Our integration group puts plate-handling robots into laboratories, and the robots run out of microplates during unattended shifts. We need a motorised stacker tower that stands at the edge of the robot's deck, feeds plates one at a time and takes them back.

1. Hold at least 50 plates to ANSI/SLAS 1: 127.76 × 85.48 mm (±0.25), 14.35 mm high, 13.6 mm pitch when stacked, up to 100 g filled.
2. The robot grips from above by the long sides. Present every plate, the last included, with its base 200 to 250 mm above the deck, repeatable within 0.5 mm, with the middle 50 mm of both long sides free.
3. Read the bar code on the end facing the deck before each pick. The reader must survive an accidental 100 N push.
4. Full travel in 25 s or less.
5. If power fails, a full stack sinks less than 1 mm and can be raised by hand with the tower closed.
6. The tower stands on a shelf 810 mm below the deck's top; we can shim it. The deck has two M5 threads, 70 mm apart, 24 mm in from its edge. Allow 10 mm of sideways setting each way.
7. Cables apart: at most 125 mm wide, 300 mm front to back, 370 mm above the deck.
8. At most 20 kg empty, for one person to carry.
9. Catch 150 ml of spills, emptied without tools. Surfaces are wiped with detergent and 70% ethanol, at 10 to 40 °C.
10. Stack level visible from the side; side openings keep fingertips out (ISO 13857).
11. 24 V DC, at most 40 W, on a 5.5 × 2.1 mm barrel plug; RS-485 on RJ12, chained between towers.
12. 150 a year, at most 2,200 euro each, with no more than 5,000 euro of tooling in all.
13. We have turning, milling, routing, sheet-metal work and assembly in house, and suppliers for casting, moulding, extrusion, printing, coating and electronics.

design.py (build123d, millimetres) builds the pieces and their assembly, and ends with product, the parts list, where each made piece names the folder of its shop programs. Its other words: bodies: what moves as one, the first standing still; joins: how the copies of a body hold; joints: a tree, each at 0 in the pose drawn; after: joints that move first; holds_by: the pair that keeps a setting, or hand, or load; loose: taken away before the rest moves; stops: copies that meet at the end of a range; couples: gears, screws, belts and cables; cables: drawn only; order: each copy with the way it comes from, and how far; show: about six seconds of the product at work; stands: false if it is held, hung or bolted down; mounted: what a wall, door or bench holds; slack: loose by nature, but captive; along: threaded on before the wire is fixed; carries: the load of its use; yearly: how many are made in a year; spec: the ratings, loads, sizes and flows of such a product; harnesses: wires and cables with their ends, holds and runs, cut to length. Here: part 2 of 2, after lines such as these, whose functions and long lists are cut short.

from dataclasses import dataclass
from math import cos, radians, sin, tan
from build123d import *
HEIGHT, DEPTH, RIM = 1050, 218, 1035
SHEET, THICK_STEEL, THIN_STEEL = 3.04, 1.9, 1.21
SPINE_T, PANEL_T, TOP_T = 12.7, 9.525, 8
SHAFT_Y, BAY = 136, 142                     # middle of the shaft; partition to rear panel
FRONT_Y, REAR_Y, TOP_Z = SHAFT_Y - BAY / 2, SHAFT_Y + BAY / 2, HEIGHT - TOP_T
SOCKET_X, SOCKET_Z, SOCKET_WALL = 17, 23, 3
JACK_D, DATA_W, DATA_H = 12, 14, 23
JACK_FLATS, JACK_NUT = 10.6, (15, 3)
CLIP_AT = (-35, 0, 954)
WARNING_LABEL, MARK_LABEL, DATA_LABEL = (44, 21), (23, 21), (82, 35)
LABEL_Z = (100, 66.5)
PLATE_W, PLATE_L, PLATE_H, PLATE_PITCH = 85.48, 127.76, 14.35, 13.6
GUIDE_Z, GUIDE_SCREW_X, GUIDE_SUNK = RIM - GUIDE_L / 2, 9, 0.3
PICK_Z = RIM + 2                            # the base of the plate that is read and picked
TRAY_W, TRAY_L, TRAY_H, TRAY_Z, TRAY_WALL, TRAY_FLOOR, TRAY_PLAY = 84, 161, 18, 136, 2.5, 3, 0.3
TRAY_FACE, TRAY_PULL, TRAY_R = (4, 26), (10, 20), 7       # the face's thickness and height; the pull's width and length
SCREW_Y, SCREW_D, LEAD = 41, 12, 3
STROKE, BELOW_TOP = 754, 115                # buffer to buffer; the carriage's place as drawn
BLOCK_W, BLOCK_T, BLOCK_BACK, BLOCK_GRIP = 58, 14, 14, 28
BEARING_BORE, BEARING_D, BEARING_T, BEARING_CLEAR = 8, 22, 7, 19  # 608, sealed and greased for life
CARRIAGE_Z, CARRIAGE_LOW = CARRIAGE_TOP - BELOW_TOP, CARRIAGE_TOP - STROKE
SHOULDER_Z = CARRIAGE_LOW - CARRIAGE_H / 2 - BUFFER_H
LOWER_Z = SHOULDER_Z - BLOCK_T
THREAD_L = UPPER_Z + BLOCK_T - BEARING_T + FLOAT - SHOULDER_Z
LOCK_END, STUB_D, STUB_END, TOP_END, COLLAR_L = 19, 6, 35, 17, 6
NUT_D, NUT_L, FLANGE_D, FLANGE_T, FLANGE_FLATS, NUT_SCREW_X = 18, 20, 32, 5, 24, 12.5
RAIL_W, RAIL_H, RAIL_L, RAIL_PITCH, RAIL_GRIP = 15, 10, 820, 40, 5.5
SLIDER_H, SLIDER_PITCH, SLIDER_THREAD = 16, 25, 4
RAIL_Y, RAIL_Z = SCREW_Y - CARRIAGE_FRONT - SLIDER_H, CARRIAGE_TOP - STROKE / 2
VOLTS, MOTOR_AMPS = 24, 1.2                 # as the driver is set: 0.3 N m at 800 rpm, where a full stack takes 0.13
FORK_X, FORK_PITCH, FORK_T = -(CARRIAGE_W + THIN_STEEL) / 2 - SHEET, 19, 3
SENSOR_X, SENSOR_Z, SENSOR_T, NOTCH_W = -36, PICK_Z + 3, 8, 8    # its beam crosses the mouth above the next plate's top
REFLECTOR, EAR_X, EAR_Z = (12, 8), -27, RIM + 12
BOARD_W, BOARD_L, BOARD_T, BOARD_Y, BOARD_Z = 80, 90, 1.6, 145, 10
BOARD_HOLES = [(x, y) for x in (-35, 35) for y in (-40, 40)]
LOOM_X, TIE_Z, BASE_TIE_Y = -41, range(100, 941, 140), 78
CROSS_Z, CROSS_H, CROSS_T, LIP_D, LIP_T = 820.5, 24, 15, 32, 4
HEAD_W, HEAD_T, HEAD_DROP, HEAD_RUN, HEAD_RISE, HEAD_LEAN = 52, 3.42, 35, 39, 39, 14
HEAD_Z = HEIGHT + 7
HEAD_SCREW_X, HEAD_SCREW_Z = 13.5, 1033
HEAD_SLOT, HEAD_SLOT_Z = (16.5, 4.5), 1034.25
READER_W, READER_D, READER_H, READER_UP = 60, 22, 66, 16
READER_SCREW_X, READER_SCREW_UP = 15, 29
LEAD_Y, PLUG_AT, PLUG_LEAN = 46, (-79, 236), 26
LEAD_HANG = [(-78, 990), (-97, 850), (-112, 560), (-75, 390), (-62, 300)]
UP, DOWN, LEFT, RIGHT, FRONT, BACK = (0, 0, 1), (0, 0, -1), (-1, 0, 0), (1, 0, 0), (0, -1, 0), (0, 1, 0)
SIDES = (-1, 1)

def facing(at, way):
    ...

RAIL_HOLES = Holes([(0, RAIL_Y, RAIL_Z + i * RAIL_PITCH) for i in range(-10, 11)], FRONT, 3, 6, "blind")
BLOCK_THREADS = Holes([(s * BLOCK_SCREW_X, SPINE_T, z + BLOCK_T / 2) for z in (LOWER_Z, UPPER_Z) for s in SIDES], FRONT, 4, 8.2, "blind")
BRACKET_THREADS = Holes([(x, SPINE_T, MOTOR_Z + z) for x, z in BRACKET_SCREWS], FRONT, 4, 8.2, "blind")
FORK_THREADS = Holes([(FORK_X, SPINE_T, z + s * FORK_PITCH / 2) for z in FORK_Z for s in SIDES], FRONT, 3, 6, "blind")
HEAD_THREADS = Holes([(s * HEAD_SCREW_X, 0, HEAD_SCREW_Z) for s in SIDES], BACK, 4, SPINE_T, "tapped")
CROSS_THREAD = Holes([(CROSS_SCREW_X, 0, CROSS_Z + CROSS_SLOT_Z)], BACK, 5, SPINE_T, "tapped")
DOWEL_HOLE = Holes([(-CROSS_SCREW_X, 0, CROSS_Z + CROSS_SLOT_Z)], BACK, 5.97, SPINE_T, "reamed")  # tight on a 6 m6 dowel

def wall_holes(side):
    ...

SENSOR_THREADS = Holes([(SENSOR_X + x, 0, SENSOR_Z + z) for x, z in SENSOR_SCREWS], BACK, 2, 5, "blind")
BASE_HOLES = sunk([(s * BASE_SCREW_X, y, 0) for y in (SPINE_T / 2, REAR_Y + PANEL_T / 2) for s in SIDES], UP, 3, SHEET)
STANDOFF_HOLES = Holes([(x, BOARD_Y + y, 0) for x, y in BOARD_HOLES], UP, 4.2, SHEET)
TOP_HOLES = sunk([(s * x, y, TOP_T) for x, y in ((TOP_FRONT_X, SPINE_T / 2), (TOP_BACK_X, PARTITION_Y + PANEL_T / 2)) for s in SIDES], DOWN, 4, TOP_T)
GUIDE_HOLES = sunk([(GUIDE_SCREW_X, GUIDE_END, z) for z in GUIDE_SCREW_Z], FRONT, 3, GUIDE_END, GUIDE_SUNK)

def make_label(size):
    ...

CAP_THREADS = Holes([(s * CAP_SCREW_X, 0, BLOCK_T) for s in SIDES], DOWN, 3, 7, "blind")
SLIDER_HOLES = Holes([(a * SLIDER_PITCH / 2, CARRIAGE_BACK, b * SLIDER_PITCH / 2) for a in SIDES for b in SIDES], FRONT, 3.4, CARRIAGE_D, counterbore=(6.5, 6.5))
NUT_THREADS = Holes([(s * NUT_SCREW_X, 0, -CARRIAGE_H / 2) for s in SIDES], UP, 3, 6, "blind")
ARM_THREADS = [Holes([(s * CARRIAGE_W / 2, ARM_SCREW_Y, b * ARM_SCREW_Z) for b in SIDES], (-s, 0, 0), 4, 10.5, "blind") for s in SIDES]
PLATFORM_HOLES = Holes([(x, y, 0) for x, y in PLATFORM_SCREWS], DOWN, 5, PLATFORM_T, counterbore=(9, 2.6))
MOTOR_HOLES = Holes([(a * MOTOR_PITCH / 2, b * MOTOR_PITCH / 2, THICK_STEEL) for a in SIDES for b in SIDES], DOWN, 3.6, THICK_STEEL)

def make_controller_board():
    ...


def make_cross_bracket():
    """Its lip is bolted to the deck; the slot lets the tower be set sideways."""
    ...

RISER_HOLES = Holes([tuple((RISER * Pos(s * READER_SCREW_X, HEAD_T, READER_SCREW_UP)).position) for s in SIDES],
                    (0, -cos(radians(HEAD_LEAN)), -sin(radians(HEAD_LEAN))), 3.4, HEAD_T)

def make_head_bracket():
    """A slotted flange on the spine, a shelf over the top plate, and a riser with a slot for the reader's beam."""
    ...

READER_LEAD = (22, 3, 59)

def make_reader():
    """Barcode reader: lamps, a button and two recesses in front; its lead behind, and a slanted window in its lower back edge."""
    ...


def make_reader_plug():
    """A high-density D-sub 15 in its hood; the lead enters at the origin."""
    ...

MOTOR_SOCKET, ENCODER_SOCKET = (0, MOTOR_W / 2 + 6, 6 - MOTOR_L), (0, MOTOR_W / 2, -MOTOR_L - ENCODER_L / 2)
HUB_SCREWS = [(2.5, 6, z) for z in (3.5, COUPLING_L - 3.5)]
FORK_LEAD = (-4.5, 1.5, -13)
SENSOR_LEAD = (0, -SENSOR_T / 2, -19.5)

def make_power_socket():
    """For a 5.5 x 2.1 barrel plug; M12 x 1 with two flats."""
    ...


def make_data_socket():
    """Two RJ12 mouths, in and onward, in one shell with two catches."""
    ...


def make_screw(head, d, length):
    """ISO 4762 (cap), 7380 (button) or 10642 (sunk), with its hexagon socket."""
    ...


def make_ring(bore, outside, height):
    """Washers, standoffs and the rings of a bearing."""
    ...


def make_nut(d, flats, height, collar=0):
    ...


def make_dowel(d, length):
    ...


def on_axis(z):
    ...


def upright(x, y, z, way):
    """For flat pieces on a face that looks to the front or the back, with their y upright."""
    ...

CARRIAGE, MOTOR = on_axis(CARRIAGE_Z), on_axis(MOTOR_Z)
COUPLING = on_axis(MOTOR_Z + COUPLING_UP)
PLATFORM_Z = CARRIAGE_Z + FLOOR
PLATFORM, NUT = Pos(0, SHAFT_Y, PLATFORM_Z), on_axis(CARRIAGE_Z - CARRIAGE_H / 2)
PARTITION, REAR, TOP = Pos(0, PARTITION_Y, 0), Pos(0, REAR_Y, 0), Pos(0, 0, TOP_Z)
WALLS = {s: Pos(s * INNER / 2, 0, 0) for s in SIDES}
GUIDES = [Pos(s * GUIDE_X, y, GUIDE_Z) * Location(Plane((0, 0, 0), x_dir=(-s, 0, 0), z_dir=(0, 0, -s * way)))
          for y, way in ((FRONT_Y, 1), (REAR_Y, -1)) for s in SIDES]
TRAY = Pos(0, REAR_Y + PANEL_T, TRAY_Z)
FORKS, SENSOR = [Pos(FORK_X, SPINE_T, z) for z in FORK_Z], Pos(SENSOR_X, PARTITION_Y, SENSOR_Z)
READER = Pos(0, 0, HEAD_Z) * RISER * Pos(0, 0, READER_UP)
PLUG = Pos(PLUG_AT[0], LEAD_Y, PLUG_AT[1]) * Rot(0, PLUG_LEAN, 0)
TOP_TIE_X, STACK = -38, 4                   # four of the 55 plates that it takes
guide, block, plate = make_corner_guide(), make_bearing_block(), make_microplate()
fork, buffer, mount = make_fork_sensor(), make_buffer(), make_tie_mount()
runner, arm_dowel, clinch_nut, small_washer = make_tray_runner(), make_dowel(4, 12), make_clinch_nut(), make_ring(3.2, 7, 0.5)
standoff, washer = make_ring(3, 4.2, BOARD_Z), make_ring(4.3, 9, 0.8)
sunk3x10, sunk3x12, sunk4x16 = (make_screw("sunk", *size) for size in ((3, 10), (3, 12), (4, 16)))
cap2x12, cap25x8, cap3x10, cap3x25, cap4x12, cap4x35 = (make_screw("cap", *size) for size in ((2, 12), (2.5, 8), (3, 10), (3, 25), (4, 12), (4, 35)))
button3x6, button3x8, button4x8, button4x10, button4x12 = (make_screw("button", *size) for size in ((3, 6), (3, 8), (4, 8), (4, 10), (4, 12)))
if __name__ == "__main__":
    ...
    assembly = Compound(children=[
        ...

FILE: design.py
        upright(SENSOR_X, REAR_Y, SENSOR_Z, FRONT) * make_label(REFLECTOR),  # Reflector-1
        Pos(0, BOARD_Y, BOARD_Z) * make_controller_board(),  # Controller board-1
        *[Pos(*p) * standoff for p in STANDOFF_HOLES.at],  # Standoff
        upright(-SOCKET_X, 0, SOCKET_Z, FRONT) * make_power_socket(),  # Power socket-1
        upright(-SOCKET_X, SOCKET_WALL, SOCKET_Z, BACK) * make_nut(JACK_D, *JACK_NUT),  # Socket nut-1
        Pos(SOCKET_X, 0, SOCKET_Z) * make_data_socket(),  # Data socket-1
        *[upright(LOOM_X, SPINE_T, z, BACK) * mount for z in TIE_Z],  # Tie mount
        Pos(LOOM_X, BASE_TIE_Y, SHEET) * mount,  # Tie mount
        upright(*CLIP_AT, FRONT) * mount,  # Tie mount
        Pos(TOP_TIE_X, LEAD_Y, HEIGHT) * Rot(0, 0, 90) * mount,  # Tie mount
        Pos(0, 0, CROSS_Z) * make_cross_bracket(),  # Cross bracket-1
        DOWEL_HOLE.places(-9)[0] * make_dowel(6, 16),  # Dowel-1
        Pos(0, 0, HEAD_Z) * make_head_bracket(),  # Head bracket-1
        READER * make_reader(),  # Barcode reader-1
        PLUG * make_reader_plug(),  # Reader plug-1
        upright((WARNING_LABEL[0] - DATA_LABEL[0]) / 2, 0, LABEL_Z[0], FRONT) * make_label(WARNING_LABEL),  # Warning label-1
        upright((DATA_LABEL[0] - MARK_LABEL[0]) / 2, 0, LABEL_Z[0], FRONT) * make_label(MARK_LABEL),  # Conformity label-1
        upright(0, 0, LABEL_Z[1], FRONT) * make_label(DATA_LABEL),  # Data label-1
        *[PLATFORM * Pos(0, 0, i * PLATE_PITCH) * plate for i in range(STACK)],  # Microplate
        *[WALLS[s] * place * sunk3x10 for s in SIDES for place in wall_holes(s).places()],  # Wall screw
        *[place * sunk3x10 for place in BASE_HOLES.places()],  # Base screw
        *[TOP * place * sunk4x16 for place in TOP_HOLES.places()],  # Top screw
        *[corner * place * sunk3x12 for corner in GUIDES for place in GUIDE_HOLES.places(-GUIDE_SUNK)],  # Guide screw
        *[place * cap3x10 for place in RAIL_HOLES.places(RAIL_GRIP)],  # Rail screw
        *[CARRIAGE * place * cap3x25 for place in SLIDER_HOLES.places(-SLIDER_HOLES.counterbore[1])],  # Carriage screw
        *[CARRIAGE * place * small_washer for place in NUT_THREADS.places(FLANGE_T)],  # Flange washer
        *[CARRIAGE * place * cap3x10 for place in NUT_THREADS.places(FLANGE_T + 0.5)],  # Flange screw
        *[CARRIAGE * place * cap4x12 for row, out in zip(ARM_THREADS, (SHEET + THIN_STEEL, SHEET)) for place in row.places(out)],  # Arm screw
        *[PLATFORM * place * button4x10 for place in PLATFORM_HOLES.places(-PLATFORM_HOLES.counterbore[1])],  # Platform screw
        *[place * cap4x35 for place in BLOCK_THREADS.places(BLOCK_GRIP)],  # Block screw
        *[on_axis(LOWER_Z) * place * button3x8 for place in CAP_THREADS.places(THICK_STEEL)],  # Cap screw
        *[place * button4x8 for place in BRACKET_THREADS.places(THICK_STEEL)],  # Bracket screw
        *[MOTOR * place * button3x6 for place in MOTOR_HOLES.places()],  # Motor screw
        *[COUPLING * facing(p, RIGHT) * cap25x8 for p in HUB_SCREWS],  # Hub screw
        *[place * button3x8 for place in FORK_THREADS.places(FORK_T)],  # Fork screw
        *[PARTITION * place * cap2x12 for place in SENSOR_THREADS.places(SENSOR_T)],  # Sensor screw
        *[Pos(x, BOARD_Y + y, BOARD_Z + BOARD_T) * button3x6 for x, y in BOARD_HOLES],  # Board screw
        CROSS_THREAD.places(CROSS_T)[0] * make_ring(5.3, 10, 1),  # Cross washer-1
        CROSS_THREAD.places(CROSS_T + 1)[0] * make_screw("cap", 5, 25),  # Cross screw-1
        *[place * washer for place in HEAD_THREADS.places(HEAD_T)],  # Head washer
        *[place * button4x12 for place in HEAD_THREADS.places(HEAD_T + 0.8)],  # Head screw
        *[Pos(0, 0, HEAD_Z) * place * button3x8 for place in RISER_HOLES.places()],  # Reader screw
    ])


# ---------------------------------------------------------------- Product

def copies(name, first, last):
    return [f"{name}-{i}" for i in range(first, last + 1)]


def put(names, way, travel=40, **more):
    return {"put": [names] if isinstance(names, str) else names, "from": way, "travel": travel, **more}


def made(name, material, finish, **more):
    return {name: {"folder": name.lower().replace(" ", "_"), "material": material, "finish": finish, **more}}


def unit(name, finish, material, grams, **more):
    return {"bought": name, "finish": finish, "material": material, "grams": grams, **more}


def thread(male, d, pitch, start, end):
    return {"male": male, "d": d, "pitch": pitch, "from": start, "to": end}


def point(place, local):
    return tuple((place * Pos(*local)).position)


def wire_end(on, by, at, out, **more):
    return {"on": on, "by": by, "at": at, "out": out, **more}


def harness(name, ref, ends, runs, wires, **more):
    """Wires from a connector of the board, laid before the walls go on."""
    return {"name": name, "after": "@rear", "ends": {"board": {"board": "Controller board-1", "ref": ref}, **ends}, "runs": runs,
            "wires": [[net, f"board.{pin}", *rest] for pin, (net, *rest) in enumerate(wires, 1)], **more}


BAR, FOLDING, STAINLESS = "aluminium 6061-T6", "aluminium 5052-H32", "stainless steel 304"
BLACK, PALE = "#28272d anodised aluminium", "#dcdce4 paint"
GUIDEWAY = "recirculating ball linear guide MGN15H, rail 820 long"
STEPPER = "stepper motor NEMA 17, 0.65 N m, windings 2.1 A 3 mH, with encoder"
LIFT = (BELOW_TOP - STROKE, BELOW_TOP)
PER_DEGREE, STACK_LOAD, CLEAR = LEAD / 360, 60, 90
TOP_PLATE_Z = PLATFORM_Z + (STACK - 1) * PLATE_PITCH
PRESENT = PICK_Z - TOP_PLATE_Z              # the lift that presents the top plate
AIM = HEAD_SCREW_Z - 2 - HEAD_SLOT_Z + HEAD_SLOT[0] / 2     # until the slots' ends meet the M4 screws
LOOM_Y = SPINE_T + 5.5
SCREWS = {"Wall": "ISO10642 M3x10", "Base": "ISO10642 M3x10", "Top": "ISO10642 M4x16", "Guide": "ISO10642 M3x12",
          "Rail": "ISO4762 M3x10", "Carriage": "ISO4762 M3x25", "Flange": "ISO4762 M3x10", "Arm": "ISO4762 M4x12", "Platform": "ISO7380 M4x10",
          "Block": "ISO4762 M4x35", "Cap": "ISO7380 M3x8", "Bracket": "ISO7380 M4x8", "Motor": "ISO7380 M3x6", "Fork": "ISO7380 M3x8",
          "Hub": "ISO4762 M2.5x8", "Sensor": "ISO4762 M2x12", "Board": "ISO7380 M3x6", "Cross": "ISO4762 M5x25", "Head": "ISO7380 M4x12", "Reader": "ISO7380 M3x8"}

product = {
    "name": "Microplate feeder tower",
    "yearly": 150,
    "pieces": {
        **made("Spine", BAR, BLACK), **made("Top plate", BAR, BLACK), **made("Cross bracket", BAR, BLACK),
        **made("Right wall", FOLDING, PALE), **made("Left wall", FOLDING, PALE), **made("Base plate", FOLDING, PALE),
        **made("Partition", BAR, "aluminium"), **made("Rear panel", BAR, "aluminium"),
        **made("Corner guide", BAR, "aluminium"), **made("Tray runner", BAR, "aluminium"), **made("Drip tray", "PP", "white plastic"),
        **made("Carriage", BAR, "aluminium"), **made("Platform", BAR, BLACK), **made("Flag", STAINLESS, "stainless steel"),
        **made("Left arm", FOLDING, "aluminium"), **made("Right arm", FOLDING, "aluminium"),
        **made("Bearing block", BAR, "aluminium"),
        **made("Bearing cap", STAINLESS, "stainless steel"), **made("Motor bracket", STAINLESS, "stainless steel"),
        **made("Head bracket", "mild steel S235", "#34333a paint"), **made("Controller board", "FR4", "green plastic"),
        **made("Warning label", "PET", "white plastic"), **made("Conformity label", "PET", "white plastic"), **made("Data label", "PET", "white plastic"),
        "Lead screw": unit("rolled lead screw Tr12 x 3-7e, straightened, with collar and machined ends", "stainless steel", STAINLESS, 610, threads=[
            thread(True, SCREW_D, LEAD, (0, 0, COLLAR_L), (0, 0, THREAD_L)), thread(True, 8, 1.25, (0, 0, -LOCK_END), (0, 0, 1.5 - BEARING_T))]),
        "Lead nut": unit("flanged nut Tr12 x 3-7H, self-lubricating acetal, matched to the screw", "white plastic", "acetal (POM)", 8, threads=[
            thread(False, SCREW_D, LEAD, (0, 0, -FLANGE_T), (0, 0, NUT_L))]),
        "Rail": unit(GUIDEWAY, "steel", "steel", 870),
        "Ball block": unit(GUIDEWAY, "steel", "steel", 92, threads=[
            thread(False, 3, 0.5, (x, SLIDER_H, z), (x, SLIDER_H - SLIDER_THREAD, z)) for x, _, z in SLIDER_HOLES.at]),
        "Buffer": unit("urethane buffer 10 x 15 with M4 stud", "#c8902c rubber", "rubber PU", 3, threads=[thread(True, 4, 0.7, (0, 0, 0), (0, 0, -6))]),
        "Coupling": unit("beam coupling 19 x 25, clamping hubs 5 and 6", "aluminium", "aluminium", 16, threads=[
            thread(False, 2.5, 0.45, (-0.4, y, z), (-7, y, z)) for _, y, z in HUB_SCREWS]),
        "Motor": unit(STEPPER, "black paint", "steel", 540, threads=[thread(False, 3, 0.5, (x, y, 0), (x, y, -5)) for x, y, _ in MOTOR_HOLES.at]),
        "Motor shaft": unit(STEPPER, "steel", "steel", 7),
        "Fork sensor": unit("optical fork sensor 5 V 15 mA, NPN, with leads", "black plastic", "PBT", 4),
        "Stack sensor": unit("polarised retro-reflective laser sensor for clear objects, class 1, spot 1 mm, 24 V 20 mA, NPN, with leads", "black plastic", "PBT", 8),
        "Reflector": unit("self-adhesive microprism reflective foil 12 x 8", "white plastic", "acrylic", 0.1),
        "Power socket": unit("DC panel socket 5.5 x 2.1, 24 V 5 A", "black plastic", "PA6", 6, threads=[thread(True, JACK_D, 1, (0, 0, 0), (0, 0, -12))]),
        "Socket nut": unit("panel nut M12 x 1, sold with the socket", "nickel", "brass", 2, threads=[thread(False, JACK_D, 1, (0, 0, 0), (0, 0, JACK_NUT[1]))]),
        "Data socket": unit("twin RJ12 snap-in panel socket with leads", "#d4d4da plastic", "PC", 8),
        "Tie mount": unit("self-adhesive cable tie mount 13 x 19", "black plastic", "PA6", 0.5),
        "Barcode reader": unit("fixed-mount barcode reader 5 V 1.5 W, angled exit, range 35 to 150 mm, with lead and M3 inserts", "#303034 plastic", "ABS", 90, threads=[
            thread(False, 3, 0.5, (s * READER_SCREW_X, 0, READER_SCREW_UP - READER_UP), (s * READER_SCREW_X, -6, READER_SCREW_UP - READER_UP)) for s in SIDES]),
        "Reader plug": unit("D-sub 15 plug with hood", "black plastic", "ABS", 25),
        "Microplate": unit("SBS microplate, 96 wells", "white plastic", "PS", 50, prop=True),
        "Bearing inner ring": {"bought": "BEARING 608"}, "Bearing outer ring": {"bought": "BEARING 608"},
        "Lock nut": {"bought": "ISO7040 M8"}, "Clinch nut": {"bought": "CLINCH M4"}, "E-clip": {"bought": "DIN6799 6"},
        "Standoff": {"bought": "STANDOFF M3x10"}, "Dowel": {"bought": "ISO2338 6x16", "finish": "blackened steel"},
        "Arm dowel": {"bought": "ISO2338 4x12"}, "Flange washer": {"bought": "ISO7089 M3"},
        "Cross washer": {"bought": "ISO7089 M5"}, "Head washer": {"bought": "ISO7089 M4"},
        **{f"{name} screw": {"bought": size, "finish": "stainless steel"} for name, size in SCREWS.items()},
    },
    "bodies": {
        "frame": ["Spine-1"],
        "spindle": ["Lead screw-1", *copies("Bearing inner ring", 1, 2), "Lock nut-1", "E-clip-1", "Coupling-1", *copies("Hub screw", 1, 2), "Motor shaft-1"],
        "carriage": ["Carriage-1", "Ball block-1", "Lead nut-1", "Left arm-1", "Right arm-1", "Platform-1", "Flag-1", *copies("Buffer", 1, 2),
                     *copies("Carriage screw", 1, 4), *copies("Flange screw", 1, 2), *copies("Arm screw", 1, 4), *copies("Platform screw", 1, 4),
                     *copies("Flange washer", 1, 2), *copies("Arm dowel", 1, 4), *copies("Clinch nut", 1, 4)],
        "tray": ["Drip tray-1"],
        "stack": copies("Microplate", 1, STACK - 1),
        "uppermost plate": [f"Microplate-{STACK}"],
        "head": ["Head bracket-1", "Barcode reader-1", *copies("Reader screw", 1, 2)],
        "plug": ["Reader plug-1"],
    },
    "joins": [
        ["Coupling-1", "Lead screw-1", "clamp"], ["Coupling-1", "Motor shaft-1", "clamp"], ["E-clip-1", "Lead screw-1", "snap"],
        *[[name, "Base plate-1", "press"] for name in copies("Standoff", 1, 4)],
        *[[name, "Carriage-1", "press"] for name in copies("Arm dowel", 1, 4)],
        *[[name, "Left arm-1", "press"] for name in copies("Clinch nut", 1, 2)], *[[name, "Right arm-1", "press"] for name in copies("Clinch nut", 3, 4)],
        ["Tray runner-1", "Left wall-1", "glue"], ["Tray runner-2", "Right wall-1", "glue"], ["Reflector-1", "Rear panel-1", "glue"],
        ["Dowel-1", "Spine-1", "press"], ["Data socket-1", "Spine-1", "snap"],
        *[[name, "Spine-1", "glue"] for name in (*copies("Tie mount", 1, 7), "Tie mount-9", "Warning label-1", "Conformity label-1", "Data label-1")],
        ["Tie mount-8", "Base plate-1", "glue"], ["Tie mount-10", "Top plate-1", "glue"],
        *[[f"Microplate-{i + 1}", f"Microplate-{i}", "rests"] for i in range(1, STACK - 1)],
    ],
    "joints": [
        {"name": "screw", "type": "hinge", "on": "frame", "moves": "spindle", "at": (0, SCREW_Y, SHOULDER_Z), "axis": DOWN, "range": [z / PER_DEGREE for z in LIFT]},
        {"name": "lift", "type": "slide", "on": "frame", "moves": "carriage", "at": (0, RAIL_Y + RAIL_H, CARRIAGE_Z), "axis": UP, "range": LIFT},
        {"name": "load", "type": "slide", "on": "carriage", "moves": "stack", "at": (0, SHAFT_Y, PLATFORM_Z), "axis": UP, "range": [0, CLEAR], "loose": True,
         "after": {"screw": (PICK_Z - PLATFORM_Z) / PER_DEGREE}},
        {"name": "pick", "type": "slide", "on": "stack", "moves": "uppermost plate", "at": (0, SHAFT_Y, TOP_PLATE_Z), "axis": UP, "range": [0, CLEAR], "loose": True,
         "after": {"screw": PRESENT / PER_DEGREE}},
        {"name": "drawer", "type": "slide", "on": "frame", "moves": "tray", "at": tuple(TRAY.position), "axis": BACK, "range": [0, TRAY_L + 5], "loose": True},
        {"name": "aim", "type": "slide", "on": "frame", "moves": "head", "at": (0, 0, HEAD_SCREW_Z), "axis": UP, "range": [0, AIM],
         "holds_by": ["Head washer-1", "Head bracket-1"]},
        # The plug hangs on its lead, which bends along its whole length
        {"name": "dangle", "type": "ball", "on": "frame", "moves": "plug", "at": tuple(PLUG.position), "axis": UP, "range": [-10, 10], "slack": True},
    ],
    "couples": [{"follows": "lift", "drive": "screw", "ratio": PER_DEGREE, "between": ["Lead nut-1", "Lead screw-1"]}],
    "stops": [{"joint": "lift", "at": LIFT[0], "between": ["Buffer-1", "Bearing block-1"]},
              {"joint": "lift", "at": LIFT[1], "between": ["Buffer-2", "Bearing block-2"]},
              {"joint": "drawer", "at": 0, "between": ["Drip tray-1", "Rear panel-1"]},
              {"joint": "aim", "at": 0, "between": ["Head bracket-1", "Top plate-1"]},
              {"joint": "aim", "at": AIM, "between": ["Head bracket-1", "Head screw-1"]}],
    "harnesses": [
        harness("Supply", "J1", {"jack": wire_end("Power socket-1", "solder", (-SOCKET_X, 16, SOCKET_Z), BACK, row=RIGHT, pitch=5)},
                [{"via": ["board", 115, "jack"], "cover": "twisted"}], [("VIN", "jack.1", "AWG20 red", 2), ("GND", "jack.2", "AWG20 black", 2)]),
        harness("Motor", "J2", {"motor": wire_end("Motor-1", "JST PH 6", point(MOTOR, MOTOR_SOCKET), BACK, row=RIGHT)}, [["board", 72, "motor"]],
                [(net, f"motor.{pin}", f"AWG24 {colour}", MOTOR_AMPS) for net, pin, colour in (("A2", 1, "black"), ("A1", 3, "green"), ("B1", 4, "red"), ("B2", 6, "blue"))]),
        harness("Encoder", "J3", {"encoder": wire_end("Motor-1", "JST GH 4", point(MOTOR, ENCODER_SOCKET), BACK, row=RIGHT)}, [["board", 66, "encoder"]],
                [(net, f"encoder.{pin}", f"AWG26 {colour}", 0.02) for net, pin, colour in (("ENC_A", 1, "white"), ("ENC_B", 2, "yellow"), ("GND", 3, "black"), ("+5V", 4, "red"))]),
        harness("Data", "J5", {"port": wire_end("Data socket-1", "lead", (SOCKET_X, 20, SOCKET_Z), BACK, row=RIGHT)},
                [{"via": ["board", 110, "port"], "cover": "twisted"}],
                [("GND", "port.1", "AWG26 black", 0.05), ("BUS_A", "port.2", "AWG26 white", 0.05), ("BUS_B", "port.3", "AWG26 blue", 0.05)]),
        harness("Sensors", "J4", {"low": wire_end("Fork sensor-1", "lead", point(FORKS[0], FORK_LEAD), DOWN, row=RIGHT),
                                  "high": wire_end("Fork sensor-2", "lead", point(FORKS[1], FORK_LEAD), DOWN, row=RIGHT),
                                  "stack": wire_end("Stack sensor-1", "lead", point(SENSOR, SENSOR_LEAD), DOWN, row=RIGHT)},
                [{"via": ["board", 140, (-30, 140, 42), "base", 122, "t1"], "cover": "braid"}, ["t1", 97, "low"], ["t7", 37, "high"], ["t7", 95, (-42, 42, 990), "stack"],
                 ["t1", *[step for i in range(2, 8) for step in (TIE_Z.step + 1, f"t{i}")]]],
                [(net, to, f"AWG26 {colour}", 0.02) for net, to, colour in (
                    ("+24V", "stack.1", "brown"), ("+5V", "high.1", "red"), ("+5V", "low.1", "red"), ("GND", "stack.2", "blue"), ("GND", "high.2", "blue"),
                    ("GND", "low.2", "blue"), ("STACK", "stack.3", "black"), ("HIGH", "high.3", "white"), ("LOW", "low.3", "yellow"))],
                holds={"base": {"tie": "Tie mount-8", "at": (LOOM_X, BASE_TIE_Y, SHEET + 6), "along": FRONT},
                       **{f"t{i}": {"tie": f"Tie mount-{i}", "at": (LOOM_X, LOOM_Y, z), "along": UP} for i, z in enumerate(TIE_Z, 1)}}),
        {"name": "Reader lead", "after": "Reader plug-1",
         "ends": {"reader": wire_end("Barcode reader-1", "lead", point(READER, READER_LEAD), [-v for v in RISER_HOLES.along]),
                  "plug": wire_end("Reader plug-1", "D-sub 15", tuple(PLUG.position), tuple(PLUG.z_axis.direction), drawn="Reader plug-1")},
         "holds": {"top": {"tie": "Tie mount-10", "at": (TOP_TIE_X, LEAD_Y, HEIGHT + 5.6), "along": LEFT}},
         "runs": [["reader", 138, (24, 42, 1134), (24, 52, 1118), (10, 44, 1098), (-14, 42, 1080), "top", 855, *[(x, LEAD_Y, z) for x, z in LEAD_HANG], "plug"]],
         "cables": [{"kind": "5x0.08 black cable", "d": 3.5, "from": "reader", "to": "plug", "cores": [
             [net, str(pin), str(pin), colour, 0.3] for pin, (net, colour) in enumerate(
                 (("5V", "red"), ("TXD", "white"), ("RXD", "green"), ("0V", "black"), ("TRIGGER", "yellow")), 1)]}]},
    ],
    "order": [
        put("Spine-1", UP), put("Dowel-1", FRONT),
        put("Rail-1", BACK), put(copies("Rail screw", 1, 21), BACK), put("Ball block-1", UP, 200),
        put("Carriage-1", BACK), put(copies("Carriage screw", 1, 4), BACK), put("Buffer-1", DOWN), put("Buffer-2", UP),
        put("Lead nut-1", DOWN), put(copies("Flange washer", 1, 2), DOWN), put(copies("Flange screw", 1, 2), DOWN),
        put("Lead screw-1", DOWN, 260), put("Bearing cap-1", DOWN),
        put(["Bearing inner ring-1", "Bearing outer ring-1"], DOWN), put("Lock nut-1", DOWN),
        put("Bearing block-1", DOWN), put(copies("Block screw", 1, 2), BACK), put(copies("Cap screw", 1, 2), UP),
        put("Bearing block-2", UP), put(copies("Block screw", 3, 4), BACK),
        put(["Bearing inner ring-2", "Bearing outer ring-2"], UP), put("E-clip-1", BACK), put("Coupling-1", DOWN),
        put("Motor bracket-1", DOWN), put(copies("Bracket screw", 1, 4), BACK), put(["Motor-1", "Motor shaft-1"], DOWN),
        put(copies("Hub screw", 1, 2), RIGHT), put(copies("Motor screw", 1, 4), UP, 15),
        put(copies("Fork sensor", 1, 2), BACK), put(copies("Fork screw", 1, 4), BACK), put(copies("Tie mount", 1, 7), BACK),
        put("Power socket-1", FRONT), put("Socket nut-1", BACK), put("Data socket-1", FRONT),
        {"group": "base", "steps": [put("Base plate-1", UP), put(copies("Standoff", 1, 4), DOWN), put("Tie mount-8", UP),
                                    put("Controller board-1", UP), put(copies("Board screw", 1, 4), UP)]},
        put("@base", DOWN), put(copies("Base screw", 1, 2), DOWN),
        put("Top plate-1", UP), put(copies("Top screw", 1, 2), UP),
        {"group": "partition", "steps": [put("Partition-1", UP), put(copies("Corner guide", 1, 2), BACK), put(copies("Guide screw", 1, 8), BACK),
                                         put("Stack sensor-1", FRONT), put(copies("Sensor screw", 1, 2), FRONT)]},
        put("@partition", BACK), put(copies("Top screw", 3, 4), UP),
        {"group": "left arm", "steps": [put("Left arm-1", UP), put(copies("Clinch nut", 1, 2), DOWN, 10)]}, put("@left arm", BACK, 80),
        {"group": "right arm", "steps": [put("Right arm-1", UP), put(copies("Clinch nut", 3, 4), DOWN, 10)]}, put("@right arm", BACK, 80),
        put(copies("Arm dowel", 1, 2), LEFT), put(copies("Arm dowel", 3, 4), RIGHT),
        put("Flag-1", LEFT), put(copies("Arm screw", 1, 2), LEFT), put(copies("Arm screw", 3, 4), RIGHT),
        {"group": "rear", "steps": [put("Rear panel-1", UP), put(copies("Corner guide", 3, 4), FRONT), put(copies("Guide screw", 9, 16), FRONT),
                                    put("Reflector-1", FRONT)]},
        put("@rear", BACK), put(copies("Base screw", 3, 4), DOWN),
        {"group": "left", "steps": [put("Left wall-1", UP), put("Tray runner-1", RIGHT)]}, put("@left", LEFT), put(copies("Wall screw", 1, 15), LEFT),
        {"group": "right", "steps": [put("Right wall-1", UP), put("Tray runner-2", LEFT)]}, put("@right", RIGHT), put(copies("Wall screw", 16, 30), RIGHT),
        put("Platform-1", UP, BELOW_TOP + 30), put(copies("Platform screw", 1, 4), UP, BELOW_TOP + 30), put("Drip tray-1", BACK, TRAY_L + 5),
        put("Cross bracket-1", FRONT), put("Cross washer-1", FRONT), put("Cross screw-1", FRONT),
        {"group": "head", "steps": [put("Head bracket-1", UP), put("Barcode reader-1", FRONT), put(copies("Reader screw", 1, 2), [-v for v in RISER_HOLES.along])]},
        put("@head", UP), put(copies("Head washer", 1, 2), FRONT), put(copies("Head screw", 1, 2), FRONT),
        put(["Tie mount-9", "Warning label-1", "Conformity label-1", "Data label-1"], FRONT), put("Tie mount-10", UP), put("Reader plug-1", LEFT),
        *[put(name, UP, BELOW_TOP + 20) for name in copies("Microplate", 1, STACK)],
    ],
    "show": [{"move": {"screw": -320 / PER_DEGREE}, "seconds": 1}, {"move": {"screw": PRESENT / PER_DEGREE}, "seconds": 2},
             {"move": {"pick": CLEAR}, "seconds": 1.2}, {"move": {"screw": (PRESENT + PLATE_PITCH) / PER_DEGREE}, "seconds": 0.8},
             {"move": {"pick": 0}, "seconds": 1}],
    "carries": [{"on": ["Platform-1"], "newtons": STACK_LOAD}],
    # Its base carries it, on a shelf shimmed to suit the deck; loaded and free it tips at 4 degrees, so the cross bracket is bolted to the deck.
    "stands": False, "mounted": ["Cross bracket-1"],
    "spec": {
        "size": [None, None, 1137], "grams": 16600, "volts": VOLTS, "watts": 30,
        "mates": [["Platform-1", "SBS nest"], ["Microplate-1", "SBS plate"], ["Motor bracket-1", "NEMA 17"]],
        "wetted": ["Microplate-1", "Platform-1", "Corner guide-1", "Tray runner-1", "Drip tray-1"], "meets": ["water", "ethanol"], "range_c": [10, 40],
        "work": [{"drive": "screw", "by": "motor", "out": "lift", "travel": STROKE, "newtons": STACK_LOAD + 10, "rated": 300}],
        "acts": [
            {"act": "load a short stack", "joint": "load", "from": CLEAR, "to": 0, "grip": "Microplate-1", "at": (PLATE_W / 2 - 2, SHAFT_Y, PLATFORM_Z + 8),
             "hold": "Base plate-1", "by": [], "curve": [[CLEAR, -2], [0, -2]], "source": "worked"},
            {"act": "pick the top plate", "joint": "pick", "from": 0, "to": CLEAR, "grip": f"Microplate-{STACK}", "at": (PLATE_W / 2 - 2, SHAFT_Y, TOP_PLATE_Z + 8),
             "hold": "Base plate-1", "by": [], "curve": [[0, 0.5], [CLEAR, 0.5]], "source": "worked"},
            {"act": "return a plate", "joint": "pick", "from": CLEAR, "to": 0, "grip": f"Microplate-{STACK}", "at": (PLATE_W / 2 - 2, SHAFT_Y, TOP_PLATE_Z + 8),
             "hold": "Base plate-1", "by": [], "curve": [[CLEAR, -0.5], [0, -0.5]], "source": "worked"},
            {"act": "draw out the drip tray", "joint": "drawer", "from": 0, "to": TRAY_L + 5, "grip": "Drip tray-1", "at": point(TRAY, (0, TRAY_PULL[1] - 6, TRAY_H / 2)),
             "hold": "Base plate-1", "by": [["Drip tray-1", "Tray runner-1"]], "curve": [[0, 0.3], [TRAY_L + 5, 0.3]], "source": "worked"},
        ],
    },
}
